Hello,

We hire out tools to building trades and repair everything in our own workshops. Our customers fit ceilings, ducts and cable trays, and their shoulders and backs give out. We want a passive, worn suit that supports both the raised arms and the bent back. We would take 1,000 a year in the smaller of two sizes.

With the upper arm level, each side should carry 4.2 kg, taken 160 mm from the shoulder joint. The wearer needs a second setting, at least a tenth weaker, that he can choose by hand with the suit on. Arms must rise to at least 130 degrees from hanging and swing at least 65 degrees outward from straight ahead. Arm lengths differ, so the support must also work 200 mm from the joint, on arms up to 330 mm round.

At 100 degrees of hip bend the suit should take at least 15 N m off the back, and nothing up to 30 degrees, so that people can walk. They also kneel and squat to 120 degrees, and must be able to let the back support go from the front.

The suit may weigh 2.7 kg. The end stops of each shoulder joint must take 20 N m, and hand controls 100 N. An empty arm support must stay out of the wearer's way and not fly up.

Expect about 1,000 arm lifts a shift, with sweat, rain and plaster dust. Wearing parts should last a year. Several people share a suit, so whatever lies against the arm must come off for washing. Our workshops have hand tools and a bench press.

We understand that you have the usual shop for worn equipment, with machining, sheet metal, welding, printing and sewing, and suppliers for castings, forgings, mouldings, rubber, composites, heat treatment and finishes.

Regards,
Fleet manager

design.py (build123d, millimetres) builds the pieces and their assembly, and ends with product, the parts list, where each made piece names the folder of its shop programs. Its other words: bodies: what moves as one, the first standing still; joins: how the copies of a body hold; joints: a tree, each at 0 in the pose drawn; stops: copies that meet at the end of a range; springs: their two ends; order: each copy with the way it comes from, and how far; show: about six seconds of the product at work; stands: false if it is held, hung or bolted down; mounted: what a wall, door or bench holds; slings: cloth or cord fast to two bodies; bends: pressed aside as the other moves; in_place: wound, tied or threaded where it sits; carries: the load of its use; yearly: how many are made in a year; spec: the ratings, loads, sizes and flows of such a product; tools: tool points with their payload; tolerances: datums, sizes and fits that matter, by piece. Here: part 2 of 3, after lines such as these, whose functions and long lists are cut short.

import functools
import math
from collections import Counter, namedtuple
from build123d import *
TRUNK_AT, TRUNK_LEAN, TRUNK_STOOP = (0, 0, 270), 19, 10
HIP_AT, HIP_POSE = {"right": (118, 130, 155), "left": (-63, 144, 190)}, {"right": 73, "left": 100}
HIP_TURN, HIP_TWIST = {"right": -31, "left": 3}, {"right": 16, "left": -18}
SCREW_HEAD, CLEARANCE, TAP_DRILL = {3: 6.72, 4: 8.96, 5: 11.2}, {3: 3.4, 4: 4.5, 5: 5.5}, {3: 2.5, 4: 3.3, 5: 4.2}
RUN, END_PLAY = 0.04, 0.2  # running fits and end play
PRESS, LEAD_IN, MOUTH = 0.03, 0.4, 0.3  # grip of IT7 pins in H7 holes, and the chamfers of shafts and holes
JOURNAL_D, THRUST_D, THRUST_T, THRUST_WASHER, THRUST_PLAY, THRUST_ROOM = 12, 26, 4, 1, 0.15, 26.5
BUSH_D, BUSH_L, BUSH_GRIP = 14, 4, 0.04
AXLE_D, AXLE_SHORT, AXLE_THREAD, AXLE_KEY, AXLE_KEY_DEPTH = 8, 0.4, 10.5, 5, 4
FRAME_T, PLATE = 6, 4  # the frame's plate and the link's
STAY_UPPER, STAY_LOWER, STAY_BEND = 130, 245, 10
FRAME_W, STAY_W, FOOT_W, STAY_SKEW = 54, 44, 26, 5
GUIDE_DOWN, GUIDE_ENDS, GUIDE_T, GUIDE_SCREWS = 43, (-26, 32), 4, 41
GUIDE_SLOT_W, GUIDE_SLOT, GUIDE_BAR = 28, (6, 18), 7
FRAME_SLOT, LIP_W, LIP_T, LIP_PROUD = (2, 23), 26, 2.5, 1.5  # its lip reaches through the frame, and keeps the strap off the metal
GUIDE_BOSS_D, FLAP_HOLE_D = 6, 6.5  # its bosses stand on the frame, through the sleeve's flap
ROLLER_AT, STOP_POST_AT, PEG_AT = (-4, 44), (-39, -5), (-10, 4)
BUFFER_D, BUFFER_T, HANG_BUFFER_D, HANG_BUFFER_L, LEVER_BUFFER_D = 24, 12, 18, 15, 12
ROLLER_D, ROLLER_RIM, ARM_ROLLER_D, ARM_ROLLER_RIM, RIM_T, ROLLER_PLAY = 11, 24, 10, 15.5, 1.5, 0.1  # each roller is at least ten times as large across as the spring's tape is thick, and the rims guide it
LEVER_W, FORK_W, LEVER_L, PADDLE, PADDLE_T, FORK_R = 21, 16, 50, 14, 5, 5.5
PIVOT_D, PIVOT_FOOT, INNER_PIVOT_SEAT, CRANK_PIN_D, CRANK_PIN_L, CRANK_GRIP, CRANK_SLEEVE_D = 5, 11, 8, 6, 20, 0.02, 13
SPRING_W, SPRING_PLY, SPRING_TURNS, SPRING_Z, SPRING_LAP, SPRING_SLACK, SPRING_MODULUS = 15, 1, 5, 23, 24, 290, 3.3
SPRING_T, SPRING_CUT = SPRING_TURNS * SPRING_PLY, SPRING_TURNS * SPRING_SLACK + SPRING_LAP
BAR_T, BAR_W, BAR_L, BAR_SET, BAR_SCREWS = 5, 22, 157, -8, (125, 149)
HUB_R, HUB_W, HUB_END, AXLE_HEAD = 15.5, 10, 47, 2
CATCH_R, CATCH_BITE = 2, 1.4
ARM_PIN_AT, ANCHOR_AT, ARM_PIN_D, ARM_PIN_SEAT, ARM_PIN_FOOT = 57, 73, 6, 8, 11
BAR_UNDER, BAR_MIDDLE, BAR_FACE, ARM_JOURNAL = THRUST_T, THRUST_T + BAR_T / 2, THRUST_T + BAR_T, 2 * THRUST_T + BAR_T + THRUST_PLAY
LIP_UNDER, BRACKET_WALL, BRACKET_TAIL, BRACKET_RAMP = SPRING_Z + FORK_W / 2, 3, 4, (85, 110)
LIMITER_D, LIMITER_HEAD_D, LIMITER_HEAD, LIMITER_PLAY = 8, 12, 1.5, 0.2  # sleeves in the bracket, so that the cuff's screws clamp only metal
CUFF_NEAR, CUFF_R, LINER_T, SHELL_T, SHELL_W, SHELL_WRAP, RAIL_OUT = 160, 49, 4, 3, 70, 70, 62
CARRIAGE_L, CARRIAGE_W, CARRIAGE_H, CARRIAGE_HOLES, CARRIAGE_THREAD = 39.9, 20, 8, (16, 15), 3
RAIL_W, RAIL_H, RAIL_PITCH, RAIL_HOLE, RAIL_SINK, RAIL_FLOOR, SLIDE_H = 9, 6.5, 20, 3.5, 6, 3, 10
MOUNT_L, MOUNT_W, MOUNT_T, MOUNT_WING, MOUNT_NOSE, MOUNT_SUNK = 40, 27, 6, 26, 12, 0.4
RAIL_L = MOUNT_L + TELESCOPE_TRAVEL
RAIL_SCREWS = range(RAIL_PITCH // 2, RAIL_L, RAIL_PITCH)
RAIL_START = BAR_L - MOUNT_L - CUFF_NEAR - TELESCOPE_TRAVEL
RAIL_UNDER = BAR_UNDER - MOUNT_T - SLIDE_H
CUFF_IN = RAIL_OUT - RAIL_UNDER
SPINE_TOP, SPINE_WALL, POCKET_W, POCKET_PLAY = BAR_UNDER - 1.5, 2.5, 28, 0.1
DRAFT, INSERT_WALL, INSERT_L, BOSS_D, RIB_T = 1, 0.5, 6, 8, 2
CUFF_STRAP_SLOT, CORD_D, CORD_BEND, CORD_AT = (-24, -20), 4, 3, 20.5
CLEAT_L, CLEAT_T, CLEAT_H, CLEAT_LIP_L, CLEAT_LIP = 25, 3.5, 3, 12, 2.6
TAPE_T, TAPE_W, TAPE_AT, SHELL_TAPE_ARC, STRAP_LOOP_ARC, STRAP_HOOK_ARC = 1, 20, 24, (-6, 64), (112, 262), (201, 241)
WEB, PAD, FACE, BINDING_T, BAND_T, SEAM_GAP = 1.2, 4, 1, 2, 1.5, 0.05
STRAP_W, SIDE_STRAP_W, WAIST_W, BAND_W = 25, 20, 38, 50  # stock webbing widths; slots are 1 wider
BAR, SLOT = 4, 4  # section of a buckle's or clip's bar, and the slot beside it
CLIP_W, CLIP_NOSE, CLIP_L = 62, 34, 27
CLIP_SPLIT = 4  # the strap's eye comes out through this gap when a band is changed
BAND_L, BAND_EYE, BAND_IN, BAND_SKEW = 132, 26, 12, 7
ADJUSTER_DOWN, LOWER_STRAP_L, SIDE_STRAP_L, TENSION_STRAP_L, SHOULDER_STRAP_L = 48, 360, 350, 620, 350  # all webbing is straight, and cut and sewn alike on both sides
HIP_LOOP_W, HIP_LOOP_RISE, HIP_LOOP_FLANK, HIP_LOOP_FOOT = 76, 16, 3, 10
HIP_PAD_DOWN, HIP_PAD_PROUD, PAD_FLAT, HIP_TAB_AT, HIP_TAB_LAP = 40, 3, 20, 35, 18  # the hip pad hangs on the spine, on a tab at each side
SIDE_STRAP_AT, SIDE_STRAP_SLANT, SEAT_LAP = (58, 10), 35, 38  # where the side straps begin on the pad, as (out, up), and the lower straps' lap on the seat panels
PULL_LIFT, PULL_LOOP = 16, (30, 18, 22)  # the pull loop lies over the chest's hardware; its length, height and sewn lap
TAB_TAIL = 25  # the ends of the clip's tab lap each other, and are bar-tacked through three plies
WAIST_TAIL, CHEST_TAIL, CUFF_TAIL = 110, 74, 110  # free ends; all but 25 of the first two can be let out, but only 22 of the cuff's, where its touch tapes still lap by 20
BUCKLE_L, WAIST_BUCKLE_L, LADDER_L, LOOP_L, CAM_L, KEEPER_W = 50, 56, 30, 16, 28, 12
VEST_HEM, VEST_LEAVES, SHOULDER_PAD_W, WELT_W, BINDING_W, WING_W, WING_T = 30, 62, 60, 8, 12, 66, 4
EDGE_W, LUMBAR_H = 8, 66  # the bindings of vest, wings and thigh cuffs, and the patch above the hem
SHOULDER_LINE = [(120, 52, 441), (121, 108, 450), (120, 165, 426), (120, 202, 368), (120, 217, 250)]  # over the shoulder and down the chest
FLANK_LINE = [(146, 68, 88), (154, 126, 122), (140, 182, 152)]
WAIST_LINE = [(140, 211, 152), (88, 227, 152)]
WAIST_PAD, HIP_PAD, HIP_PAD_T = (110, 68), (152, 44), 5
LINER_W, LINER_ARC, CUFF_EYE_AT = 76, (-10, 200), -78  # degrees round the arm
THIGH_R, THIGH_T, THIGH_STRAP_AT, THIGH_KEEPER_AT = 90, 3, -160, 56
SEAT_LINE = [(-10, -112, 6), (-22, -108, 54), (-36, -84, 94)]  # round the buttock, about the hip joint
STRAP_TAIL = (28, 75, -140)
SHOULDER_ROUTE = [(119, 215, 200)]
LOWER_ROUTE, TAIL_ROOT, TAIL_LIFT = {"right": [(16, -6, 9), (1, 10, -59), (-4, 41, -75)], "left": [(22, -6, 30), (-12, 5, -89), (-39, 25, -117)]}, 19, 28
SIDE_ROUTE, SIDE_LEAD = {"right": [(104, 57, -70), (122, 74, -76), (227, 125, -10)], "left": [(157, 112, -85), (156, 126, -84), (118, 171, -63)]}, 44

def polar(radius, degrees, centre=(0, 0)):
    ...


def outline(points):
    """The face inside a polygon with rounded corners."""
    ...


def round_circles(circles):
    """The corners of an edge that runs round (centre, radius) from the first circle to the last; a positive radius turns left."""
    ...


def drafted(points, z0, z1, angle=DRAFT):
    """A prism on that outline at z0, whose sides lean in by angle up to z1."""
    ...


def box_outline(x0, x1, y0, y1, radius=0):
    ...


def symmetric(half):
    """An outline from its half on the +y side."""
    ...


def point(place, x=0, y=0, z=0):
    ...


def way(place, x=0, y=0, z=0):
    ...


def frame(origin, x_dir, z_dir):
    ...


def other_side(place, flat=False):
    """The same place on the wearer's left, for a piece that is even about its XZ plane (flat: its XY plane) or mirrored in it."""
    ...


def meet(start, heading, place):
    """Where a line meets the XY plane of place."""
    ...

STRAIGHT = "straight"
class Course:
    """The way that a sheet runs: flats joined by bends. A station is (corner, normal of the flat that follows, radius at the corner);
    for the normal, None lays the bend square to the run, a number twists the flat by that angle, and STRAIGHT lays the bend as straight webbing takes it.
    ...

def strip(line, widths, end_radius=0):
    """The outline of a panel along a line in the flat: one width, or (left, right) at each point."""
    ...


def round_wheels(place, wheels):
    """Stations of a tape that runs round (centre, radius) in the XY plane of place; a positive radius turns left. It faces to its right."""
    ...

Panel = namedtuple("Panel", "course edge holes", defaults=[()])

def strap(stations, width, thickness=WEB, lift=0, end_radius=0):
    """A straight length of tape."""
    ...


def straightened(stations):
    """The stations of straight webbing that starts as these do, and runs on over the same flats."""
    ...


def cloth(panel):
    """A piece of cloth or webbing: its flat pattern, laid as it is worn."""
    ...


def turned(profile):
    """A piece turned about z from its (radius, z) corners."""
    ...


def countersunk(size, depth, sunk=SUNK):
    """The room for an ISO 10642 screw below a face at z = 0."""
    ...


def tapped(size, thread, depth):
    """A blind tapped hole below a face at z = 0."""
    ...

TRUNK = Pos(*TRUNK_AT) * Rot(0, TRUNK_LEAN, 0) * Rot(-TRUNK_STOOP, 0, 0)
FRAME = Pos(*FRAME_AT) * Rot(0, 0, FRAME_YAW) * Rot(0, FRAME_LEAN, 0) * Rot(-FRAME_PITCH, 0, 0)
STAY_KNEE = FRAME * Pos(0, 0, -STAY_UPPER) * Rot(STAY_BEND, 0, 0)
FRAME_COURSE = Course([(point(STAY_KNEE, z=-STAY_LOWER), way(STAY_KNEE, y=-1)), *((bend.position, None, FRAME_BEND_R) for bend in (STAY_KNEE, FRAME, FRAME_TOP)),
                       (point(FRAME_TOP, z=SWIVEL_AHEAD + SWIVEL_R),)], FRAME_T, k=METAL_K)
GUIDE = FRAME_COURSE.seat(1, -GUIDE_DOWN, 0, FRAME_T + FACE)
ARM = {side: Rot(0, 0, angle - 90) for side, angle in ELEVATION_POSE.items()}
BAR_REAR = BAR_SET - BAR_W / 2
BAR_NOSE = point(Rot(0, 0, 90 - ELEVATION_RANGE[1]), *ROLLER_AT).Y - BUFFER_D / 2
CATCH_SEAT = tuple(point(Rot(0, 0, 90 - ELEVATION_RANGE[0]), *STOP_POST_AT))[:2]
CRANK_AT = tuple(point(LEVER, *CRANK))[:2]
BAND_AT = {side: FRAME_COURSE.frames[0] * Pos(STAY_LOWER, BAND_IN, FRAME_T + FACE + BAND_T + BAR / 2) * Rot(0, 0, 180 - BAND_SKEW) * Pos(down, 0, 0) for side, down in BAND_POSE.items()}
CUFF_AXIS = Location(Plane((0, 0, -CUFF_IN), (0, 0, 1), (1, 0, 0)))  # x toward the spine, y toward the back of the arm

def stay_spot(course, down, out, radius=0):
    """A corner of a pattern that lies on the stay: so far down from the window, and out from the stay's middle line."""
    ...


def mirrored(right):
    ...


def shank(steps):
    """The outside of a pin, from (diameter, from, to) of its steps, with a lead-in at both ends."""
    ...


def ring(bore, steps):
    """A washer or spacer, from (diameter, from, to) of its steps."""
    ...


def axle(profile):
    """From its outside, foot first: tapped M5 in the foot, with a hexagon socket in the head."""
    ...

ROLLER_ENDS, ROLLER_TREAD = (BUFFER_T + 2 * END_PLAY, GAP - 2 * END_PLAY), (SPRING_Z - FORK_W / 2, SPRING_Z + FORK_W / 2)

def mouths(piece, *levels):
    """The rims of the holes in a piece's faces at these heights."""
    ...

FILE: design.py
def spring_panel(side):
    """Each turn runs round the lever's pin, over the link's roller, behind the arm's, round the anchor and back over itself. The ends lap by the lever's pin; a bar tack there and one at the anchor go through all plies."""
    pitch = SPRING_PLY + SEAM_GAP
    run, crank, over, pin = SPRING_TURNS * pitch, CRANK_SLEEVE_D / 2, ROLLER_D / 2, ARM_ROLLER_D / 2
    roller, anchor = (tuple(point(ARM[side], x, BAR_SET))[:2] for x in (ARM_PIN_AT, ANCHOR_AT))
    turn = lambda out: [(ROLLER_AT, out + SEAM_GAP - over - run), (roller, pin + run + out), (anchor, pin + out), (roller, out + SEAM_GAP - pin - run), (ROLLER_AT, over + run + out), (CRANK_AT, crank + out + pitch)]
    back = math.degrees(math.atan2(CRANK_AT[1] - ROLLER_AT[1], CRANK_AT[0] - ROLLER_AT[0]) - math.asin((crank + pitch - over - run) / math.dist(CRANK_AT, ROLLER_AT)))
    wheels = [(polar(-SPRING_LAP, back, CRANK_AT), crank), (CRANK_AT, crank), *(wheel for k in range(SPRING_TURNS) for wheel in turn(k * pitch))]
    return strap(round_wheels(Pos(0, 0, SPRING_Z), wheels), SPRING_W, SPRING_PLY)


SHOULDER_SPRING = {side: spring_panel(side) for side in ARM}


def make_right_shoulder_spring():
    return cloth(SHOULDER_SPRING["right"])


def make_left_shoulder_spring():
    return cloth(SHOULDER_SPRING["left"])


# ---------------------------------------------------------------- upper arm
ARM_AXLE = shank([(AXLE_D - RUN, AXLE_SHORT - PLATE, 0), (JOURNAL_D - RUN, 0, ARM_JOURNAL), (THRUST_D, ARM_JOURNAL, ARM_JOURNAL + AXLE_HEAD)])


def make_arm_axle():
    return axle(ARM_AXLE)


def catch_edge():
    """The hub's rear edge: up the lip, round the buffer's seat, and on to the blade."""
    seat, reach = HANG_BUFFER_D / 2, math.hypot(*CATCH_SEAT)
    apart, inner = seat + CATCH_R + SEAM_GAP, reach - seat - CATCH_R + CATCH_BITE
    lip = polar(inner, math.degrees(math.atan2(CATCH_SEAT[1], CATCH_SEAT[0]) - math.acos((reach ** 2 + inner ** 2 - apart ** 2) / (2 * reach * inner))))
    return round_circles([((0, 0), HUB_R), ((9, -HUB_R - 9), -9), (lip, CATCH_R), (CATCH_SEAT, -seat), (polar(seat + 4.5, 22, CATCH_SEAT), 4), ((ARM_PIN_AT + 9, BAR_REAR - 30), -30), ((BAR_L, BAR_REAR), 0)])


BAR_OUTLINE = [(-HUB_R, -HUB_R, HUB_R), *catch_edge(), (BAR_L, BAR_REAR, 4), (BAR_L, BAR_REAR + BAR_W, 4), (ANCHOR_AT - 4, BAR_REAR + BAR_W, 30),
               (HUB_END, BAR_NOSE, 10), (30, BAR_NOSE, 30), (10, HUB_R, 30), (-HUB_R, HUB_R, HUB_R)]
BAR_PINS = [(x, BAR_SET) for x in (ARM_PIN_AT, ANCHOR_AT)]


def make_arm_bar():
    """A flat bar with a thick hub, which shields the thrust bearings and meets the buffers."""
    with BuildPart() as piece:
        extrude(outline(BAR_OUTLINE), HUB_W / 2, both=True)
        with Locations([(HUB_END, 0, side * (BAR_T + HUB_W) / 2) for side in (-1, 1)]):
            Box(BAR_L, 3 * BAR_W, HUB_W, align=(Align.MIN, Align.CENTER, Align.CENTER), mode=Mode.SUBTRACT)
        Hole(BUSH_D / 2)
        with Locations([(0, 0, side * (BAR_T + HUB_W) / 2) for side in (-1, 1)]):
            Cylinder(THRUST_ROOM / 2, HUB_W, mode=Mode.SUBTRACT)
        with Locations(*BAR_PINS):
            Hole(ARM_PIN_SEAT / 2)
        chamfer([e for e in mouths(piece, -BAR_T / 2, BAR_T / 2) if e.radius < THRUST_D / 2], MOUTH)
        with Locations([(x, BAR_SET) for x in BAR_SCREWS]):
            Hole(CLEARANCE[4] / 2)
    return piece.part


ARM_PIN_L, ARM_PIN_SHOULDER, ARM_PIN_THREAD = LIP_UNDER - BAR_FACE, ROLLER_TREAD[0] - RIM_T - BAR_FACE, 6.5
ARM_ROLLER = [(ARM_ROLLER_RIM, 0, RIM_T), (ARM_ROLLER_D, RIM_T, RIM_T + FORK_W - 2 * END_PLAY)]


def make_spring_pin():
    """Each carries a roller: the spring passes behind the first and ends round the second. The first takes the bracket's screw."""
    seat, pin, foot = (ARM_PIN_SEAT + PRESS) / 2, (ARM_PIN_D - RUN) / 2, ARM_PIN_FOOT / 2
    with BuildPart() as piece:
        add(turned([(0, -BAR_T), (seat - LEAD_IN, -BAR_T), (seat, LEAD_IN - BAR_T), (seat, 0), (foot, 0), (foot, ARM_PIN_SHOULDER), (pin, ARM_PIN_SHOULDER), (pin, ARM_PIN_L - LEAD_IN), (pin - LEAD_IN, ARM_PIN_L), (0, ARM_PIN_L)]))
        with Locations((0, 0, ARM_PIN_L)):
            add(tapped(3, ARM_PIN_THREAD, ARM_PIN_THREAD + 2), mode=Mode.SUBTRACT)
    return piece.part


def make_arm_roller():
    return ring(ARM_PIN_D + ROLLER_PLAY, ARM_ROLLER)


BRACKET_H = ARM_PIN_L + BRACKET_WALL
BRACKET_PLAN = [(45, 5, 5), (61, 13.5, 10), (88, 12.5, 30), (112, 9.5, 30), (BAR_L, 9.5, 3)]
LIMITER = [(LIMITER_D, 0, BRACKET_TAIL - LIMITER_HEAD), (LIMITER_HEAD_D, BRACKET_TAIL - LIMITER_HEAD, BRACKET_TAIL)]


def make_screw_sleeve():
    with BuildPart() as piece:
        add(ring(CLEARANCE[4], LIMITER))
        with Locations((0, 0, BRACKET_TAIL)):
            add(countersunk(4, BRACKET_TAIL), mode=Mode.SUBTRACT)
    return piece.part


def bracket_block(drop=0):
    """The bracket's side view, as a slab across it."""
    run, rise = BRACKET_RAMP[1] - BRACKET_RAMP[0], BRACKET_H - BRACKET_TAIL
    back = drop * (math.hypot(run, rise) - run) / rise
    side = [(0, -5), (BAR_L + 5, -5), (BAR_L + 5, BRACKET_TAIL - drop), (BRACKET_RAMP[1] - back, BRACKET_TAIL - drop, 8 + drop), (BRACKET_RAMP[0] - back, BRACKET_H - drop, 8 - drop), (0, BRACKET_H - drop)]
    return extrude(Plane.XZ * outline(side), BAR_W, both=True, mode=Mode.PRIVATE)


def bracket_body():
    with BuildPart() as body:
        add(drafted(symmetric(BRACKET_PLAN), 0, BRACKET_H + 1))
        add(bracket_block(), mode=Mode.INTERSECT)
        with Locations([(x, 0, BRACKET_TAIL) for x in BAR_SCREWS]):
            CounterBoreHole((LIMITER_D + LIMITER_PLAY) / 2, (LIMITER_HEAD_D + LIMITER_PLAY) / 2, LIMITER_HEAD)
        with Locations((ARM_PIN_AT, 0, BRACKET_H)):
            add(countersunk(3, BRACKET_WALL), mode=Mode.SUBTRACT)
    return body.part


def bracket_room():
    """The open throat for the spring's eye, and the hollow under the ramp."""
    wall = ANCHOR_AT + ARM_ROLLER_D / 2 + SPRING_T + 1
    with BuildPart() as room:
        add(drafted(symmetric([(wall + SPINE_WALL, 10), (BRACKET_RAMP[1] - 5, 7.6)]), -1, BRACKET_H))
        add(drafted(box_outline(1, wall, 1 - BAR_W, BAR_W - 1), -1, BRACKET_H))
        add(bracket_block(BRACKET_WALL), mode=Mode.INTERSECT)
        fillet([e for e in room.edges() if e.bounding_box().max.Z > 0 and len([f for f in room.faces() if e in f.edges() and f.normal_at().Z > 0.2]) < 2], 1.2)
    return room.part


def make_spring_bracket():
    with BuildPart() as piece:
        add(bracket_body())
        add(bracket_room(), mode=Mode.SUBTRACT)
    return piece.part


# ---------------------------------------------------------------- telescope and cuff
CARRIAGE_AT = BAR_L - MOUNT_L / 2
CARRIAGE_SCREWS = [(x * CARRIAGE_HOLES[0] / 2, y * CARRIAGE_HOLES[1] / 2) for x in (-1, 1) for y in (-1, 1)]
MOUNT_THREADS = [(x - CARRIAGE_AT, 0) for x in BAR_SCREWS]
MOUNT_OUTLINE = symmetric([(x * along / 2, across / 2, 2) for x in (1, -1) for along, across in [(MOUNT_L, MOUNT_NOSE), (MOUNT_WING, MOUNT_NOSE), (MOUNT_WING, MOUNT_W)][::x]])


def make_carriage_plate():
    with BuildPart() as piece:
        extrude(outline(MOUNT_OUTLINE), MOUNT_T / 2, both=True)
        with Locations([(*at, MOUNT_T / 2) for at in CARRIAGE_SCREWS]):
            add(countersunk(3, MOUNT_T, MOUNT_SUNK), mode=Mode.SUBTRACT)
        with Locations(*MOUNT_THREADS):
            Hole(4 / 2)
    return piece.part


def rail_section(play=0):
    """MGN9, with a race in each flank."""
    half, race = RAIL_W / 2 + play, RAIL_H - 2
    flank = [(half, 0), (half, race - 0.8), (half - 0.6, race), (half, race + 0.8), (half, RAIL_H + play)]
    return Plane.YZ * outline(flank + [(-y, z) for y, z in flank[::-1]])


def make_rail():
    with BuildPart() as piece:
        extrude(rail_section(), RAIL_L, dir=(1, 0, 0))
        with Locations([(x, 0, RAIL_H) for x in RAIL_SCREWS]):
            CounterBoreHole(RAIL_HOLE / 2, RAIL_SINK / 2, RAIL_H - RAIL_FLOOR)
    return piece.part


def make_carriage():
    """MGN9H, about the middle of its top."""
    with BuildPart() as piece:
        Box(CARRIAGE_L, CARRIAGE_W, CARRIAGE_H, align=(Align.CENTER, Align.CENTER, Align.MAX))
        extrude(Pos(0, 0, -SLIDE_H) * rail_section(RUN), CARRIAGE_L, both=True, mode=Mode.SUBTRACT)
        with Locations(*CARRIAGE_SCREWS):
            Hole(3 / 2, CARRIAGE_THREAD)
    return piece.part


LINER_OUT = CUFF_R + LINER_T
SHELL_IN, SHELL_OUT = LINER_OUT + 2 * TAPE_T, LINER_OUT + 2 * TAPE_T + SHELL_T
SHELL_PARTING = SHELL_OUT * math.cos(math.radians(SHELL_WRAP)) - CUFF_IN


def arm_cylinder(radius):
    return Solid.make_cylinder(radius, 400, Plane(CUFF_AXIS * Pos(0, 0, -200)))


CORD_Z = math.sqrt((SHELL_OUT + CORD_D / 2) ** 2 - CORD_AT ** 2) - CUFF_IN
CLEAT_FACE, CLEAT_ROOT, CLEAT_THROAT = CORD_AT + CORD_D / 2, CORD_Z - 2 * CORD_D, CORD_Z + CORD_D / 2 + 0.3


def cleat_lip():
    """With its lead-in, which slopes down toward the spine, and solid down to the shell."""
    tip = CLEAT_FACE - CLEAT_LIP
    with BuildPart() as lip:
        add(drafted(box_outline(-CLEAT_LIP_L / 2, CLEAT_LIP_L / 2, tip, CLEAT_FACE + 1), CLEAT_ROOT, CLEAT_THROAT + CLEAT_H))
        chamfer(lip.edges().group_by(Axis.Z)[-1].sort_by(Axis.Y)[0], CLEAT_H - 1)
    return lip.part


def shell_body():
    """The shell as solid as its outer face makes it, down to the wing's tip."""
    lean = math.tan(math.radians(DRAFT))
    spine, half, slot = POCKET_W / 2 + SPINE_WALL + (SPINE_TOP - SHELL_PARTING) * lean, SHELL_W / 2, STRAP_W / 2 + 1
    top = RAIL_START - SPINE_WALL - (SPINE_TOP - SHELL_PARTING) * lean
    wing = [(-half - 32, -spine + 1), (-half - 22, -spine, 30), (-half, -36, 12), (-half, -SHELL_OUT - 5), (half - 1, -SHELL_OUT - 5), (half - 1, spine - 1), (CLEAT_L / 2, spine - 1),
            (CLEAT_L / 2, CLEAT_FACE + CLEAT_T + 1.5, 2), (-CLEAT_L / 2, CLEAT_FACE + CLEAT_T + 1.5, 2), (-CLEAT_L / 2, spine - 1)]
    with BuildPart() as body:
        add(drafted(wing, SHELL_PARTING, SPINE_TOP))
        add(arm_cylinder(SHELL_OUT), mode=Mode.INTERSECT)
        add(drafted(box_outline(top, half, -spine, spine, 4.5), SHELL_PARTING, SPINE_TOP))
        add(drafted(box_outline(1 - CLEAT_L / 2, CLEAT_L / 2 - 1, CLEAT_FACE, CLEAT_FACE + CLEAT_T, 1.5), CLEAT_ROOT, CLEAT_THROAT + CLEAT_H))
        add(cleat_lip())
        # the rail's pocket, with its bosses and ribs
        with BuildPart(mode=Mode.PRIVATE) as pockets:
            low = SHELL_OUT - CUFF_IN - 2
            wide = POCKET_W / 2 - (SPINE_TOP - low) * lean
            add(drafted(box_outline(RAIL_START - POCKET_PLAY, RAIL_START + RAIL_L + POCKET_PLAY, -wide, wide, 1.5), low, SPINE_TOP + 1, -DRAFT))
            add(arm_cylinder(SHELL_OUT), mode=Mode.SUBTRACT)
            for x in RAIL_SCREWS:
                with Locations((RAIL_START + x, 0, low)):
                    Cone(BOSS_D / 2 + 0.2, BOSS_D / 2, RAIL_UNDER - low, align=(Align.CENTER, Align.CENTER, Align.MIN), mode=Mode.SUBTRACT)
                add(drafted(box_outline(RAIL_START + x - RIB_T / 2, RAIL_START + x + RIB_T / 2, -POCKET_W, POCKET_W), low, RAIL_UNDER), mode=Mode.SUBTRACT)
        add(pockets.part, mode=Mode.SUBTRACT)
        with Locations([(RAIL_START + x, 0, RAIL_UNDER) for x in RAIL_SCREWS]):
            Cylinder(3 / 2 + INSERT_WALL, 2 * (RAIL_UNDER + CUFF_IN - SHELL_IN + 0.5), mode=Mode.SUBTRACT)
        low = math.sqrt(SHELL_IN ** 2 - CUFF_STRAP_SLOT[0] ** 2) - CUFF_IN - 1
        add(drafted(box_outline(-slot, slot, *CUFF_STRAP_SLOT, 1.5), low, low + 8, -DRAFT), mode=Mode.SUBTRACT)
    return body.part


def shell_room():
    """The arm's side of the shell; the spine's closed end and the room under the cleat's lip are cored from there."""
    with BuildPart() as room:
        add(arm_cylinder(SHELL_IN))
        low = SHELL_IN - CUFF_IN - 3
        add(drafted(box_outline(RAIL_START + RAIL_L + SPINE_WALL + 0.5, SHELL_W / 2 - SPINE_WALL - 1, -POCKET_W / 2, POCKET_W / 2, 2), low, SPINE_TOP - SPINE_WALL))
        add(drafted(box_outline(-CLEAT_LIP_L / 2 - 0.5, CLEAT_LIP_L / 2 + 0.5, CLEAT_FACE - CLEAT_LIP - 0.5, CLEAT_FACE + 0.4), CLEAT_ROOT - 1, CLEAT_THROAT))
    return room.part

@functools.cache
def make_right_cuff_shell():
    with BuildPart() as piece:
        add(shell_body())
        add(shell_room(), mode=Mode.SUBTRACT)
    return piece.part


def make_left_cuff_shell():
    return mirrored(make_right_cuff_shell())


# ---------------------------------------------------------------- standard parts
def socket_screw(head, size, length, key, top):
    with BuildPart() as piece:
        add(turned([(0, -length), (size / 2 - size / 10, -length), (size / 2, size / 10 - length), *head, (0, top)]))
        with BuildSketch(Plane.XY.offset(top)):
            RegularPolygon(key / 2, 6, major_radius=False)
        extrude(amount=-0.4 * size, mode=Mode.SUBTRACT)
    return piece.part


@functools.cache
def make_flat_screw(size, length):
    """ISO 10642"""
    head = SCREW_HEAD[size] / 2
    return socket_screw([(size / 2, size / 2 - head), (head, 0)], size, length, {3: 2, 4: 2.5, 5: 3}[size], 0)


def make_rail_screw():
    """ISO 4762 M3 x 8"""
    return socket_screw([(1.5, 0), (2.75, 0), (2.75, 2.7), (2.45, 3)], 3, 8, 2.5, 3)


def make_insert(size, length):
    return turned([(size / 2, 0), (size / 2 + INSERT_WALL, 0), (size / 2 + INSERT_WALL, -length), (size / 2, -length)])


# ---------------------------------------------------------------- buckles and clips (x along the strap, z off the body, about the bars' middle)
def slotted(length, width, slots, edge=3.5):
    with BuildPart() as plate:
        extrude(outline(box_outline(-length / 2, length / 2, -width / 2 - 0.5 - edge, width / 2 + 0.5 + edge, 3)), BAR / 2, both=True)
        for x0, x1 in slots:
            extrude(outline(box_outline(x0, x1, -width / 2 - 0.5, width / 2 + 0.5)), BAR, both=True, mode=Mode.SUBTRACT)
    return plate.part


def end_slots(length):
    return [(BAR - length / 2, BAR + SLOT - length / 2), (length / 2 - BAR - SLOT, length / 2 - BAR)]


def side_release_buckle(length, width):
    body, half = length / 2 - BAR - SLOT - 0.5, width / 2 + 4.5
    with BuildPart() as piece:
        with BuildSketch(Plane.XY.offset(-BAR / 2 - WEB)):
            RectangleRounded(2 * body, 2 * half, 3)
        extrude(amount=10)
        chamfer(piece.faces().sort_by(Axis.Z)[-1].edges(), 1.5)
        add(slotted(length, width, end_slots(length)))
        with Locations([(2, side * (half + 3), 6) for side in (-1, 1)]):  # the catches lie in these scallops
            Cylinder(10, 5, mode=Mode.SUBTRACT)
        with Locations((5 - body, 0, 6.5)):  # where plug and socket meet
            Box(0.8, 3 * half, 3, mode=Mode.SUBTRACT)
    return piece.part


def make_buckle():
    return side_release_buckle(BUCKLE_L, STRAP_W)


def make_waist_buckle():
    return side_release_buckle(WAIST_BUCKLE_L, WAIST_W)


def make_ladder_lock():
    return slotted(LADDER_L, STRAP_W, [*end_slots(LADDER_L), (-1.5, 1.5)])


def make_strap_loop():
    return slotted(LOOP_L, SIDE_STRAP_W, [(BAR - LOOP_L / 2, LOOP_L / 2 - BAR)], 3)


CAM_PASS, CAM_BITE = BAR / 2 + 2 * WEB, 0.3


def make_cam_buckle():
    """Its anchor bar is at the +x end; the tension strap runs through under the ribbed cam."""
    with BuildPart() as piece:
        add(slotted(CAM_L, STRAP_W, end_slots(CAM_L)[1:]))
        with Locations((-5, 0, BAR / 2)):
            Box(16, STRAP_W + 7, 2 * WEB + WEB + 2.5, align=(Align.CENTER, Align.CENTER, Align.MIN))
        with Locations((-5, 0, CAM_PASS + WEB / 2)):
            Box(18, STRAP_W + 1, WEB - CAM_BITE, mode=Mode.SUBTRACT)
        with Locations([(x, 0, CAM_PASS + WEB + 2.5) for x in (-10, -6, -2)]):
            Box(1.5, STRAP_W + 8, 1.6, mode=Mode.SUBTRACT)
    return piece.part


def make_chest_slider():
    """Bridges the crossing of two straps, on four feet."""
    side = STRAP_W + 8
    with BuildPart() as piece:
        extrude(outline(box_outline(-side / 2, side / 2, -side / 2, side / 2, 3)), 2 * WEB + 2.5)
        Box(2 * side, STRAP_W + 1, 4 * WEB, mode=Mode.SUBTRACT)
        Box(STRAP_W + 1, 2 * side, 4 * WEB, mode=Mode.SUBTRACT)
        with Locations([(x, 0, 2 * WEB + 2.5) for x in (-8, 0, 8)]):
            Box(3, STRAP_W, 2, mode=Mode.SUBTRACT)
    return piece.part


CLIP_OUTLINE = symmetric([(0, CLIP_W / 2, 2), (-BAR - SLOT - 1, CLIP_W / 2, 4), (-CLIP_L, CLIP_NOSE / 2, 3), (-CLIP_L, CLIP_SPLIT / 2, 1), (BAR - CLIP_L, CLIP_SPLIT / 2, 1),
                          (BAR - CLIP_L, STRAP_W / 2 + 0.5, 0.5), (BAR + SLOT - CLIP_L, STRAP_W / 2 + 0.5, 0.5)])
CLIP_SLOT = box_outline(-BAR - SLOT, -BAR, -BAND_W / 2 - 0.5, BAND_W / 2 + 0.5, 0.5)


def make_band_clip():
    """Its band side is the edge at x = 0."""
    with BuildPart() as piece:
        extrude(outline(CLIP_OUTLINE), BAR / 2, both=True)
        extrude(outline(CLIP_SLOT), BAR, both=True, mode=Mode.SUBTRACT)
    return piece.part


# ---------------------------------------------------------------- straps' ends
TURN = Rot(0, 0, 180)


def eye(bar, tail, under=False, thickness=WEB, plies=1):
    """Stations that end a strap in a sewn eye. bar: the far edge of a buckle's bar, x into the slot. The tail comes back over so many plies of the strap, or under it."""
    half = BAR / 2 + (0 if under else thickness)
    run = half if under else -half
    lap = run - SEAM_GAP if under else run + thickness + plies * (thickness + SEAM_GAP)
    path = [(half, run, half), (half, -run, half), (-BAR - 2, -run, 4), (-BAR - 11, lap, 4), (-tail, lap, 0)]
    return [(point(bar, x, 0, z), None, radius) for x, z, radius in path]


def into_eye(bar, lead, tail, under=False, thickness=WEB, radius=20):
    """The same, with the flat that leads to it."""
    run = BAR / 2 if under else -BAR / 2 - thickness
    return [(point(bar, -lead, 0, run), way(bar, z=1), radius), *eye(bar, tail, under, thickness)]


def from_eye(bar, tail, under=False, thickness=WEB):
    """Stations that start a strap with a sewn eye."""
    first, *rest = eye(bar, tail, under, thickness)[::-1]
    return [(first[0], way(bar, z=-1)), *rest]


def ends(place, length):
    """The bars of a buckle: the one for a strap that comes along x, and the one for a strap that leaves."""
    return place * Pos(BAR - length / 2, 0, 0), place * TURN * Pos(BAR - length / 2, 0, 0)


def belt(points, radius):
    """Stations round the body, with upright bends."""
    points = [Vector(p) for p in points]
    return [(a, (b - a).cross(Vector(0, 0, 1)), radius) for a, b in zip(points, points[1:])] + [(points[-1],)]


def follow(course, first, last):
    """The corners first to last of another course, for a strap that lies on it."""
    return [(course.points[i], way(course.frames[i], z=1), course.stations[i][2]) for i in range(first, last + 1)]


def route(start, bends, radius):
    """Stations of a free span."""
    return [(corner, STRAIGHT, radius) for corner in (start, *bends)]


def back_over(course, corner, height, radius):
    """The station of a free end that runs back over a corner of a course, with its outer face so high above it."""
    a, b = (way(course.frames[i], z=1) for i in (corner - 1, corner))
    return course.points[corner] + (a + b) * height / (1 + a.dot(b)), None, radius


def cut_to(length, build, tail=30):
    """The strap that build(tail) gives, with the tail that makes it so long."""
    return build(tail + length - math.dist(*build(tail).edge[:2]))


DOUBLED = 2 * WEB + SEAM_GAP  # a strap with its tail on it
ON_BAR = WEB + BAR / 2  # from a strap's underside to the middle of the bar that lies on it

# ---------------------------------------------------------------- vest
VEST = Course([(point(STAY_KNEE, z=-STAY_LOWER - VEST_HEM), way(STAY_KNEE, y=-1)), (STAY_KNEE.position, None, 150), (point(FRAME, z=-VEST_LEAVES), None, 100), (point(FRAME, 0, 13, 12), None, 30),
               (SHOULDER_LINE[0], (0.08, 0, 1), 60), (SHOULDER_LINE[1], (0.02, 0.4, 1), 50), *((corner, STRAIGHT, 50) for corner in SHOULDER_LINE[2:])], PAD, -PAD)
STAY_FOOT = STAY_UPPER + STAY_LOWER


def armhole(course, out=0):
    """The vest's outer edge, from the wing up."""
    return [*(stay_spot(course, down, side + out, radius) for down, side, radius in ((STAY_FOOT - 50, 56, 40), (STAY_FOOT - 110, 42, 80), (STAY_UPPER + 25, 38, 100))), course.spot(2, 20, 44 + out, 100)]


def vest_panel():
    spot, half = VEST.spot, SHOULDER_PAD_W / 2
    pad = lambda side: [*(spot(i, 0, side * half, 60) for i in (4, 5, 6, 7)), spot(7, -0.01, side * half, 24)]
    outer = [stay_spot(VEST, STAY_FOOT + VEST_HEM, 62, 8), *armhole(VEST)]
    inner = [stay_spot(VEST, STAY_FOOT + VEST_HEM, -26, 5), stay_spot(VEST, STAY_UPPER + 25, -40, 100), spot(2, 20, -48, 60)]
    return Panel(VEST, outer + pad(1) + pad(-1)[::-1] + inner[::-1])


def centre_panel():
    course, lap = VEST.layer(FACE, -PAD - FACE), 12
    seam = lambda i, along: course.flat_point(i, meet((seat := course.seat(i, along, 0, -PAD - FACE / 2)).position, way(seat, y=1), Rot(0, 90, 0)))
    edge = [stay_spot(course, STAY_FOOT + VEST_HEM, lap - 26), stay_spot(course, STAY_UPPER + 25, lap - 40), course.spot(2, -16, lap - 44)]
    return Panel(course, edge + [seam(2, -14), seam(2, 10), seam(1, -10), seam(1, 15), seam(0, -15), seam(0, 0)])


def vest_binding_panel():
    course = VEST.layer(BINDING_T, 0)
    side = lambda out: [(*p[:2], p[2] * (0 < k < 3)) for k, p in enumerate(armhole(course, out))]
    return Panel(course, side(EDGE_W / 2) + side(-EDGE_W / 2)[::-1])


def hem_binding_panel():
    course, hem = VEST.layer(BINDING_T, 0), STAY_FOOT + VEST_HEM
    return Panel(course, [stay_spot(course, hem - up, out, 2) for up, out in ((0, -22), (0, 34), (EDGE_W, 34), (EDGE_W, -22))])


def lumbar_patch_panel():
    """One half of it, from the centre seam out."""
    course, hem = VEST.layer(FACE, -PAD), STAY_FOOT + VEST_HEM
    seam = lambda along: course.flat_point(0, meet((seat := course.seat(0, along, 0, -PAD)).position, way(seat, y=1), Pos(0.3, 0, 0) * Rot(0, 90, 0)))
    return Panel(course, [seam(1), stay_spot(course, hem - 1, -26.5), stay_spot(course, hem - LUMBAR_H, -30.5, 8), seam(LUMBAR_H + 4)])


def neck_binding_panel():
    end = VEST.seat(2, -22, -46, -PAD)
    middle, mirrored_end = meet(end.position, way(end, y=1), Rot(0, 90, 0)), other_side(end)
    course = Course([(end.position, way(end, z=1)), (middle, way(mirrored_end, z=1), 30), (mirrored_end.position,)], WEB)
    return Panel(course, strip(course.line(), BINDING_W))


def stay_edge(course, margin, top):
    flank = lambda side: [stay_spot(course, STAY_FOOT + margin, side * (FOOT_W / 2 + margin), 10 + margin), stay_spot(course, STAY_UPPER - 27, side * (STAY_W / 2 + margin)),
                          course.spot(1, -top, side * (FRAME_W / 2 + margin))]
    return flank(-1)[::-1] + flank(1)


def welt_panel():
    course, top = FRAME_COURSE.layer(FRAME_T, 0), VEST_LEAVES + 12
    return Panel(course, stay_edge(course, WELT_W, top) + stay_edge(course, 0.6, top)[::-1])


def sleeve_panel():
    course, half = FRAME_COURSE.layer(FACE, FRAME_T), FRAME_W / 2
    guide = lambda x, right, radius=0: course.spot(1, x - GUIDE_DOWN, right, radius)
    flap = [guide(GUIDE_ENDS[0], half), guide(GUIDE_ENDS[1], half, 4), guide(GUIDE_ENDS[1], -half, 4), guide(GUIDE_ENDS[0], -half)]
    square = lambda x0, x1, a, b, radius: [guide(x0, a, radius), guide(x1, a, radius), guide(x1, b, radius), guide(x0, b, radius)]
    hole = FLAP_HOLE_D / 2
    holes = [square(-hole, hole, side * GUIDE_SCREWS / 2 - hole, side * GUIDE_SCREWS / 2 + hole, hole) for side in (-1, 1)]
    return Panel(course, stay_edge(course, WELT_W, VEST_LEAVES + 12) + flap, [square(GUIDE_SLOT[0], FRAME_SLOT[1], -GUIDE_SLOT_W / 2, GUIDE_SLOT_W / 2, 2), *holes])


WING = Course([(VEST.seat(0, 36, 4).position, way(VEST.frames[0], z=1)), *belt([VEST.seat(0, 46, 52).position, *FLANK_LINE], 45)], WING_T)
WING_MESH = WING.layer(FACE, WING_T)
VEST_HALF, CENTRE_PANEL, NECK_BINDING, WELT, SLEEVE = vest_panel(), centre_panel(), neck_binding_panel(), welt_panel(), sleeve_panel()
VEST_BINDING, HEM_BINDING, LUMBAR_HALF = vest_binding_panel(), hem_binding_panel(), lumbar_patch_panel()
WING_EDGES = [(WING_W / 2 + 3, WING_W / 2 + 2), *[(WING_W / 2, WING_W / 2)] * 3, (WING_W / 2 - 2, WING_W / 2 - 2)]
WING_PANEL = Panel(WING, strip(WING.line(), WING_EDGES, 8))
WING_MESH_PANEL = Panel(WING_MESH, strip([WING_MESH.spot(0, 22), *WING_MESH.line()[1:4], WING_MESH.spot(3, 12)], WING_W - 2 * EDGE_W - 3, 4))


def wing_binding_panel():
    """Along both edges and across the root."""
    course = WING.layer(BINDING_T, WING_T)
    line, count = [*course.line()[:-1], course.spot(3, 20)], len(WING_EDGES)
    outer = strip(line, WING_EDGES, 3)
    inner = strip([course.spot(0, EDGE_W), *line[1:]], [(a - EDGE_W, b - EDGE_W) for a, b in WING_EDGES], 3)
    return Panel(course, outer[count:] + outer[:count] + (inner[count:] + inner[:count])[::-1])


WING_BINDING = wing_binding_panel()

# Waist
WAIST_BUCKLE = frame((0, WAIST_LINE[-1][1] + ON_BAR, WAIST_LINE[-1][2]), (-1, 0, 0), (0, 1, 0))
WING_TIP = WING.seat(3, -0.01, 0, WING_T).position
WAIST_STRAP = strap([*belt([WING_TIP + way(WING.frames[3], z=1).cross(Vector(0, 0, 30)), WING_TIP - way(WING.frames[3], z=1).cross(Vector(0, 0, 8)), *WAIST_LINE], 14)[:-1],
                     (WAIST_LINE[-1], (0, 1, 0), 25), *eye(ends(WAIST_BUCKLE, WAIST_BUCKLE_L)[0], WAIST_TAIL)], WAIST_W)
WAIST_PAD_PANEL = strap([(point(WAIST_BUCKLE, -WAIST_PAD[0] / 2, 0, -ON_BAR), (0, 1, 0)), (point(WAIST_BUCKLE, WAIST_PAD[0] / 2, 0, -ON_BAR),)], WAIST_PAD[1], PAD, -PAD, 18)

# Chest: the strap on the shoulder pad holds the cam buckle above and the ladder lock below
CAM_BUCKLE, CHEST_SLIDER, LADDER_LOCK = VEST.seat(5, 24, 0, ON_BAR), VEST.seat(7, 32), VEST.seat(7, -26, 0, ON_BAR)
PAD_STRAP = strap([*from_eye(ends(CAM_BUCKLE, CAM_L)[1], 26), *follow(VEST, 6, 7), *eye(ends(LADDER_LOCK, LADDER_L)[0], 28)], STRAP_W)
CHEST_CORNER = meet(point(CHEST_SLIDER, z=WEB), way(CHEST_SLIDER, y=1), Pos(66, 0, 0) * Rot(0, 90, 0))
CHEST_BUCKLE = frame((0, *tuple(CHEST_CORNER)[1:]), (-1, 0, 0), (0, *tuple(way(CHEST_SLIDER, z=1))[1:])) * Pos(0, 0, ON_BAR)
CHEST_STRAP = strap([(point(CHEST_SLIDER, 0, -STRAP_W / 2, WEB), way(CHEST_SLIDER, z=1)), (CHEST_CORNER, way(CHEST_BUCKLE, z=1), 40), *eye(ends(CHEST_BUCKLE, BUCKLE_L)[0], CHEST_TAIL)], STRAP_W)
SHOULDER_STRAP_ROOT = WAIST_STRAP.course.seat(2, 21, 0, WEB) * Rot(0, 0, 90)


def shoulder_strap(tail):
    """From the waist strap up through the ladder lock; its free end hangs down."""
    *turn, (hang, _, _) = into_eye(ends(LADDER_LOCK, LADDER_L)[1], 34, 56, radius=8)
    return strap([(point(SHOULDER_STRAP_ROOT, -WAIST_W / 2), way(SHOULDER_STRAP_ROOT, z=1)), *route(point(SHOULDER_STRAP_ROOT, WAIST_W / 2 + 8), SHOULDER_ROUTE, 8), *turn,
                  (hang, STRAIGHT, 8), (hang + Vector(STRAP_TAIL).normalized() * tail,)], STRAP_W)


SHOULDER_STRAP = cut_to(SHOULDER_STRAP_L, shoulder_strap)

# ---------------------------------------------------------------- back support
UPPER_CLIP = Pos(-BAR / 2, 0, 0) * Rot(0, 5 - STAY_BEND, 0) * Pos(BAR / 2, 0, 0)  # it follows the stay over its knee
BACK_BAND = strap([*from_eye(TURN * Pos(BAR, 0, 0), BAND_EYE, True, BAND_T), *eye(Pos(BAND_L + BAR, 0, 0), BAND_EYE, True, BAND_T)], BAND_W, BAND_T)
ADJUSTER = Pos(BAND_L + CLIP_L + ADJUSTER_DOWN, 0, 0)  # a ladder lock, on a short tab from the lower clip
CLIP_TAB = strap([*from_eye(Pos(BAND_L + CLIP_L - BAR, 0, 0) * TURN, TAB_TAIL), *eye(ends(ADJUSTER, LADDER_L)[0], TAB_TAIL, plies=2)], STRAP_W)


def tension_strap(side, tail):
    """From the upper clip through the guide, over the shoulder and through the cam buckle to the pull loop."""
    bar, over = BAND_AT[side] * UPPER_CLIP * Pos(BAR - CLIP_L, 0, 0), GUIDE_T
    brow, cam = point(GUIDE, GUIDE_SLOT[0] + 0.5, 0, over), lambda x: point(CAM_BUCKLE, x, 0, CAM_PASS)
    dive, chest, (length, height, lap) = way(GUIDE, 1, 0, -1.8), VEST.seat(7, 0, 0, PULL_LIFT), PULL_LOOP
    loop = [(length, 0, 7), (length, height, 7), (length / 3, height, 7), (-8, DOUBLED, 6), (-8 - lap, DOUBLED, 0)]
    return strap(straightened([*from_eye(bar, 26, True), (point(bar, -28, 0, BAR / 2), None, 10), (point(GUIDE, -6, 0, over), way(GUIDE, z=1), 6), (brow, None, 2.5),
                               (meet(brow, dive, VEST.frames[2]), way(VEST.frames[2], z=1), 4), *follow(VEST, 3, 4), (VEST.seat(4, 26).position, None, 12), (cam(-22), way(CAM_BUCKLE, z=1), 8),
                               (cam(34), None, 20), (point(chest, -4), way(chest, z=1), 30), *((point(chest, tail + x, 0, z), None, radius) for x, z, radius in loop)]), STRAP_W)


TENSION_STRAP = {side: cut_to(TENSION_STRAP_L, functools.partial(tension_strap, side), 60) for side in ARM}

# Hip pad: x down, z off the body. Its ends lie as the vest's halves do. The left side is worked out as a right side, and mirrored.
BACK = way(VEST.frames[0], z=1)
PELVIS = frame(meet(VEST.points[0], way(VEST.frames[0], y=1), Rot(0, 90, 0)), (0, 0, -1), (0, BACK.Y, BACK.Z)) * Pos(HIP_PAD_DOWN, 0, HIP_PAD_PROUD)
PAD_END = PELVIS * Rot(0, 0, 90) * Pos(PAD_FLAT, 0, 0) * Rot(0, math.degrees(math.asin(BACK.X)), 0) * Pos(-PAD_FLAT, 0, 0)  # x out from the spine, y up


def across_spine(half, radius):
    """Stations of a level strap, from the corners of its right half."""
    corners = [*half, *(Vector(-p.X, p.Y, p.Z) for p in half[::-1])]
    return [(corners[0], way(PAD_END, z=1)), *((corner, None, radius) for corner in corners[1:])]


def hip_tab_panel():
    """Hangs the hip pad from the vest's hem."""
    behind = lambda up: point(PAD_END, HIP_TAB_AT, HIP_PAD[1] / 2 + up, -HIP_PAD_T - WEB)
    inside = lambda up: meet(behind(up), BACK, VEST.frames[0] * Pos(0, 0, -PAD - WEB))
    drop = HIP_PAD_DOWN - HIP_PAD[1] / 2 - 8
    return strap([(inside(drop + 1.5 * HIP_TAB_LAP), BACK), (inside(drop), None, 3), (behind(2), None, 3), (behind(-HIP_TAB_LAP),)], STRAP_W)


LOOP_FOOT = HIP_LOOP_W / 2 + HIP_LOOP_FLANK
HIP_PAD_PANEL = strap(across_spine([point(PAD_END, HIP_PAD[0] / 2), point(PAD_END, PAD_FLAT)], 24), HIP_PAD[1], HIP_PAD_T, -HIP_PAD_T, 10)
HIP_LOOP = strap(across_spine([point(PAD_END, LOOP_FOOT + HIP_LOOP_FOOT), point(PAD_END, LOOP_FOOT), point(PELVIS, 0, HIP_LOOP_W / 2, HIP_LOOP_RISE)], 3), STRAP_W)
HIP_TAB = hip_tab_panel()

# Thigh: about the hip joint, x outward, y to the front, z up the leg
THIGH = {side: TRUNK.inverse() * Pos(*HIP_AT[side]) * Rot(0, 0, HIP_TURN[side]) * Rot(HIP_POSE[side] - TRUNK_STOOP, 0, 0) * Rot(0, 0, HIP_TWIST[side]) for side in ARM}
THIGH["left"] = other_side(THIGH["left"]) * TURN
THIGH_FACES = [105, 160, 212, 270, 322, 365, 418, 465]  # the cuff's flats, by the way they face; the last laps the first


def thigh_course():
    reach = [THIGH_R] * 7 + [THIGH_R + THIGH_T + SEAM_GAP]
    faces = [frame((*polar(r, a), THIGH_STRAP_AT), (*polar(1, a + 90), 0), (*polar(1, a), 0)) for a, r in zip(THIGH_FACES, reach)]
    bends = [(meet(a.position, way(a, x=1), b), None, radius) for a, b, radius in zip(faces, faces[1:], (55, 60, 40, 40, 55, 30, 30))]
    return Course([(point(faces[0], -24), way(faces[0], z=1)), *bends, (point(faces[-1], 14),)], THIGH_T, -THIGH_T)


THIGH_COURSE = thigh_course()
THIGH_EDGES = [(32, 40), (34, 40), (48, 32), (112, -8), (120, -12), (78, 16), (50, 34), (38, 42), (32, 40)]  # up and down from the strap's line
THIGH_CUFF = Panel(THIGH_COURSE, strip(THIGH_COURSE.line(), THIGH_EDGES, 16))
THIGH_FACE = THIGH_COURSE.layer(FACE, 0)
THIGH_MESH = Panel(THIGH_FACE, strip([THIGH_FACE.spot(4, 18), THIGH_FACE.line()[5], THIGH_FACE.spot(5, 22)], [(100, -17), (68, 6), (58, 12)], 4))
THIGH_BINDING = Panel(THIGH_FACE, strip([THIGH_FACE.spot(1, 40), *THIGH_FACE.line()[2:]], [(EDGE_W - down, down) for _, down in ((0, 36), *THIGH_EDGES[2:])], 3))
THIGH_BUCKLE = THIGH_COURSE.seat(6, THIGH_COURSE.run(6) / 2, 0, ON_BAR)
OUTER_THIGH_STRAP = strap([(THIGH_COURSE.seat(5, 46).position, way(THIGH_COURSE.frames[5], z=1)), *follow(THIGH_COURSE, 6, 6), *eye(ends(THIGH_BUCKLE, BUCKLE_L)[0], 34)[:-2],
                           back_over(THIGH_COURSE, 6, DOUBLED, 15), (THIGH_COURSE.seat(5, 2, 0, DOUBLED).position,)], STRAP_W)  # its free end runs back under the tab
INNER_THIGH_STRAP = strap([*from_eye(ends(THIGH_BUCKLE, BUCKLE_L)[1], 34), *follow(THIGH_COURSE, 7, 7),
                           (meet(THIGH_COURSE.points[7], way(THIGH_COURSE.frames[7], x=1), THIGH_COURSE.frames[1]), None, 50), (THIGH_COURSE.seat(1, 56).position,)], STRAP_W)
THIGH_LOOP = THIGH_COURSE.seat(5, 34, -70, ON_BAR) * Rot(0, 0, 90)
THIGH_TAB = strap([(point(THIGH_LOOP, -94, 0, FACE - ON_BAR), way(THIGH_LOOP, z=1)), *((point(THIGH_LOOP, x, 0, z - ON_BAR), None, 3) for x, z in ((-87, FACE), (-84, DOUBLED), (-56, DOUBLED), (-50, 0))),
                   *eye(ends(THIGH_LOOP, LOOP_L)[0], 30)], SIDE_STRAP_W)
KEEPER_BRIDGE = [(-24, 0), (-17, 0), (-13.5, DOUBLED + SEAM_GAP), (13.5, DOUBLED + SEAM_GAP), (16.5, FACE), (24, FACE)]  # over the thigh strap's free end and on to the binding, as (down, height)
KEEPER_LINE = [THIGH_COURSE.seat(5, THIGH_KEEPER_AT, *corner).position for corner in KEEPER_BRIDGE]
THIGH_KEEPER = strap([(KEEPER_LINE[0], way(THIGH_COURSE.frames[5], z=1)), *((corner, None, 3) for corner in KEEPER_LINE[1:])], KEEPER_W, FACE)
SEAT_ROOT = THIGH_COURSE.seat(3, THIGH_COURSE.run(3) / 2, -50) * Rot(0, 0, 90)
SEAT = Course([(SEAT_ROOT.position, way(SEAT_ROOT, z=1)), (point(SEAT_ROOT, 74), None, 20), *((p, None, 70) for p in SEAT_LINE)], THIGH_T)
SEAT_PANEL = Panel(SEAT, strip(SEAT.line(), [(26, 26), (46, 46), (36, 36), (26, 26), (22, 22)], 14))
SEAT_TIP = SEAT.seat(3, -0.01, 0, THIGH_T) * TURN
OTHER = {"right": "left", "left": "right"}


def lower_strap(side, tail):
    """From its free end through the adjuster and under the hip pad's loop to the other leg's seat panel."""
    adjuster, tip = BAND_AT[side] * ADJUSTER, other_side(THIGH[OTHER[side]] * SEAT_TIP)
    (root, _), *turn = from_eye(bar := ends(adjuster, LADDER_L)[1], TAIL_ROOT)
    free = frame(root, way(bar, x=1), way(bar, z=1)) * Rot(0, TAIL_LIFT, 0)
    return strap([(point(free, TAIL_ROOT - tail), way(free, z=-1)), (root, None, 6), *turn, *route(point(adjuster, LADDER_L + 6, 0, -ON_BAR), LOWER_ROUTE[side], 12),
                  (point(tip, -16), way(tip, z=1), 12), (point(tip, SEAT_LAP),)], STRAP_W)


def side_strap(side, tail):
    """From the end of the hip pad round the hip to the loop on the thigh cuff."""
    root = PAD_END * Pos(*SIDE_STRAP_AT) * Rot(0, 0, -SIDE_STRAP_SLANT)
    return strap([(root.position, way(root, z=1)), *route(point(root, 2 * SIDE_STRAP_W + 4), SIDE_ROUTE[side], 12), *into_eye(THIGH[side] * ends(THIGH_LOOP, LOOP_L)[1], SIDE_LEAD, tail, radius=12)], SIDE_STRAP_W)


LOWER_STRAP = {side: cut_to(LOWER_STRAP_L, functools.partial(lower_strap, side)) for side in ARM}
SIDE_STRAP = {side: cut_to(SIDE_STRAP_L, functools.partial(side_strap, side)) for side in ARM}


def keeper_panel():
    """An elastic ring round a strap and its tail; x across the strap, y off the body."""
    r, half = WEB + SEAM_GAP / 2, STRAP_W / 2
    lap = r + FACE + SEAM_GAP
    wheels = [((4, 0), r), ((-half, 0), r), ((half, (lap - r) / 2), (lap + r) / 2), ((-6, 0), lap)]
    return strap(round_wheels(Rot(0, 0, 90) * Rot(90, 0, 0), wheels), KEEPER_W, FACE)


KEEPER = keeper_panel()


# ---------------------------------------------------------------- arm cuff, about the arm's axis
def round_arm(radius, start, end, lead=2):
    tangent = lambda angle, run: (polar(run, angle + 90, polar(radius, angle)), 0)
    return round_wheels(Location(), [tangent(start, -lead), ((0, 0), radius), tangent(end, lead)])


CUFF_EYE = Rot(0, 0, CUFF_EYE_AT) * frame((SHELL_OUT + ON_BAR, 18, 0), (0, 1, 0), (1, 0, 0))
CORD_SPAN = point(CUFF_AXIS * CUFF_EYE) - Vector(0, CORD_AT, CORD_Z)
CORD = frame((0, CORD_AT, CORD_Z), CORD_SPAN, Vector(1, 0, 0).cross(CORD_SPAN))  # from the cleat to the strap's eye


def cuff_strap_panel():
    """Sewn to the liner through the shell's slot, then round the arm, through the cord and back, where its hook tape lies on its loop tape."""
    slot = math.degrees(math.asin(-sum(CUFF_STRAP_SLOT) / 2 / (SHELL_OUT - WEB))) + 1.2
    wheels = [(polar(LINER_OUT, slot), 0), (polar(SHELL_OUT - WEB, slot + 1.6), WEB), ((0, 0), SHELL_OUT), (polar(8, CUFF_EYE_AT + 90, polar(SHELL_OUT, CUFF_EYE_AT)), 0)]
    turn, outside = eye(CUFF_EYE, 18)[:-2], SHELL_OUT + 2 * (WEB + TAPE_T)
    end = CUFF_EYE_AT - math.degrees((CUFF_TAIL - 20) / outside)
    back = [(tuple(turn[-1][0])[:2], 0), ((0, 0), -outside), (polar(2, end - 90, polar(outside, end)), 0)]
    return strap([*round_wheels(Location(), wheels)[:-1], *turn, *round_wheels(Location(), back)[1:]], STRAP_W)


def make_cuff_cord():
    """A closed loop, as it lies."""
    half = STRAP_W / 2 + CORD_BEND
    path = outline(box_outline(0, CORD_SPAN.length, -half, half, CORD_BEND)).outer_wire()
    with BuildPart() as piece:
        with BuildSketch(Plane(path @ 0, z_dir=path % 0)):
            Circle(CORD_D / 2)
        sweep(path=path)
    return piece.part


CUFF_LINER = strap(round_arm(CUFF_R, *LINER_ARC), LINER_W, LINER_T, 0, 12)
CUFF_COVER = strap(round_arm(LINER_OUT, SHELL_WRAP + 4, LINER_ARC[1] - 6), LINER_W - 8, SHELL_OUT - LINER_OUT, 0, 8)
LINER_LOOP_TAPE, SHELL_HOOK_TAPE = (strap(round_arm(LINER_OUT + k * TAPE_T, *SHELL_TAPE_ARC, 1), TAPE_W, TAPE_T) for k in (0, 1))
STRAP_LOOP_TAPE, STRAP_HOOK_TAPE = (strap(round_arm(SHELL_OUT + WEB + k * TAPE_T, *arc, 1), STRAP_W, TAPE_T) for k, arc in enumerate((STRAP_LOOP_ARC, STRAP_HOOK_ARC)))
CUFF_STRAP = cuff_strap_panel()


# ---------------------------------------------------------------- sewn pieces
@functools.cache
def make_right_vest_half():
    return cloth(VEST_HALF)


def make_left_vest_half():
    return mirrored(make_right_vest_half())


@functools.cache
def make_right_centre_panel():
    return cloth(CENTRE_PANEL)


def make_left_centre_panel():
    return mirrored(make_right_centre_panel())


@functools.cache
def make_right_welt():
    return cloth(WELT)


def make_left_welt():
    return mirrored(make_right_welt())


@functools.cache
def make_right_frame_sleeve():
    return cloth(SLEEVE)


def make_left_frame_sleeve():
    return mirrored(make_right_frame_sleeve())


@functools.cache
def make_right_wing():
    return cloth(WING_PANEL)


def make_left_wing():
    return mirrored(make_right_wing())


@functools.cache
def make_right_wing_mesh():
    return cloth(WING_MESH_PANEL)


def make_left_wing_mesh():
    return mirrored(make_right_wing_mesh())


@functools.cache
def make_right_vest_binding():
    return cloth(VEST_BINDING)


def make_left_vest_binding():
    return mirrored(make_right_vest_binding())


@functools.cache
def make_right_hem_binding():
    return cloth(HEM_BINDING)


def make_left_hem_binding():
    return mirrored(make_right_hem_binding())


@functools.cache
def make_right_lumbar_patch():
    return cloth(LUMBAR_HALF)


def make_left_lumbar_patch():
    return mirrored(make_right_lumbar_patch())


@functools.cache
def make_right_wing_binding():
    return cloth(WING_BINDING)


def make_left_wing_binding():
    return mirrored(make_right_wing_binding())


@functools.cache
def make_right_thigh_binding():
    return cloth(THIGH_BINDING)


def make_left_thigh_binding():
    return mirrored(make_right_thigh_binding())


@functools.cache
def make_right_pad_strap():
    return cloth(PAD_STRAP)


def make_left_pad_strap():
    return mirrored(make_right_pad_strap())


@functools.cache
def make_right_chest_strap():
    return cloth(CHEST_STRAP)


def make_left_chest_strap():
    return mirrored(make_right_chest_strap())


@functools.cache
def make_right_thigh_cuff():
    return cloth(THIGH_CUFF)

def make_left_thigh_cuff():
    return mirrored(make_right_thigh_cuff())


@functools.cache
def make_right_thigh_mesh():
    return cloth(THIGH_MESH)


def make_left_thigh_mesh():
    return mirrored(make_right_thigh_mesh())


@functools.cache
def make_right_seat_panel():
    return cloth(SEAT_PANEL)


def make_left_seat_panel():
    return mirrored(make_right_seat_panel())


def make_right_shoulder_strap():
    return cloth(SHOULDER_STRAP)


def make_left_shoulder_strap():
    return mirrored(cloth(SHOULDER_STRAP))


def make_right_tension_strap():
    return cloth(TENSION_STRAP["right"])


def make_left_tension_strap():
    return mirrored(cloth(TENSION_STRAP["left"]))


@functools.cache
def make_right_hip_tab():
    return cloth(HIP_TAB)


def make_left_hip_tab():
    return mirrored(make_right_hip_tab())


def make_right_lower_strap():
    return cloth(LOWER_STRAP["right"])


def make_left_lower_strap():
    return mirrored(cloth(LOWER_STRAP["left"]))


def make_right_side_strap():
    return cloth(SIDE_STRAP["right"])


def make_left_side_strap():
    return mirrored(cloth(SIDE_STRAP["left"]))


def make_neck_binding():
    return cloth(NECK_BINDING)


@functools.cache
def make_waist_strap():
    return cloth(WAIST_STRAP)


@functools.cache
def make_waist_pad():
    return cloth(WAIST_PAD_PANEL)


@functools.cache
def make_back_band():
    return cloth(BACK_BAND)


@functools.cache
def make_clip_tab():
    return cloth(CLIP_TAB)


@functools.cache
def make_hip_pad():
    return cloth(HIP_PAD_PANEL)


@functools.cache
def make_hip_loop():
    return cloth(HIP_LOOP)


@functools.cache
def make_outer_thigh_strap():
    return cloth(OUTER_THIGH_STRAP)


@functools.cache
def make_inner_thigh_strap():
    return cloth(INNER_THIGH_STRAP)


@functools.cache
def make_thigh_keeper():
    return cloth(THIGH_KEEPER)


def make_thigh_tab():
    return cloth(THIGH_TAB)


@functools.cache
def make_keeper():
    return cloth(KEEPER)
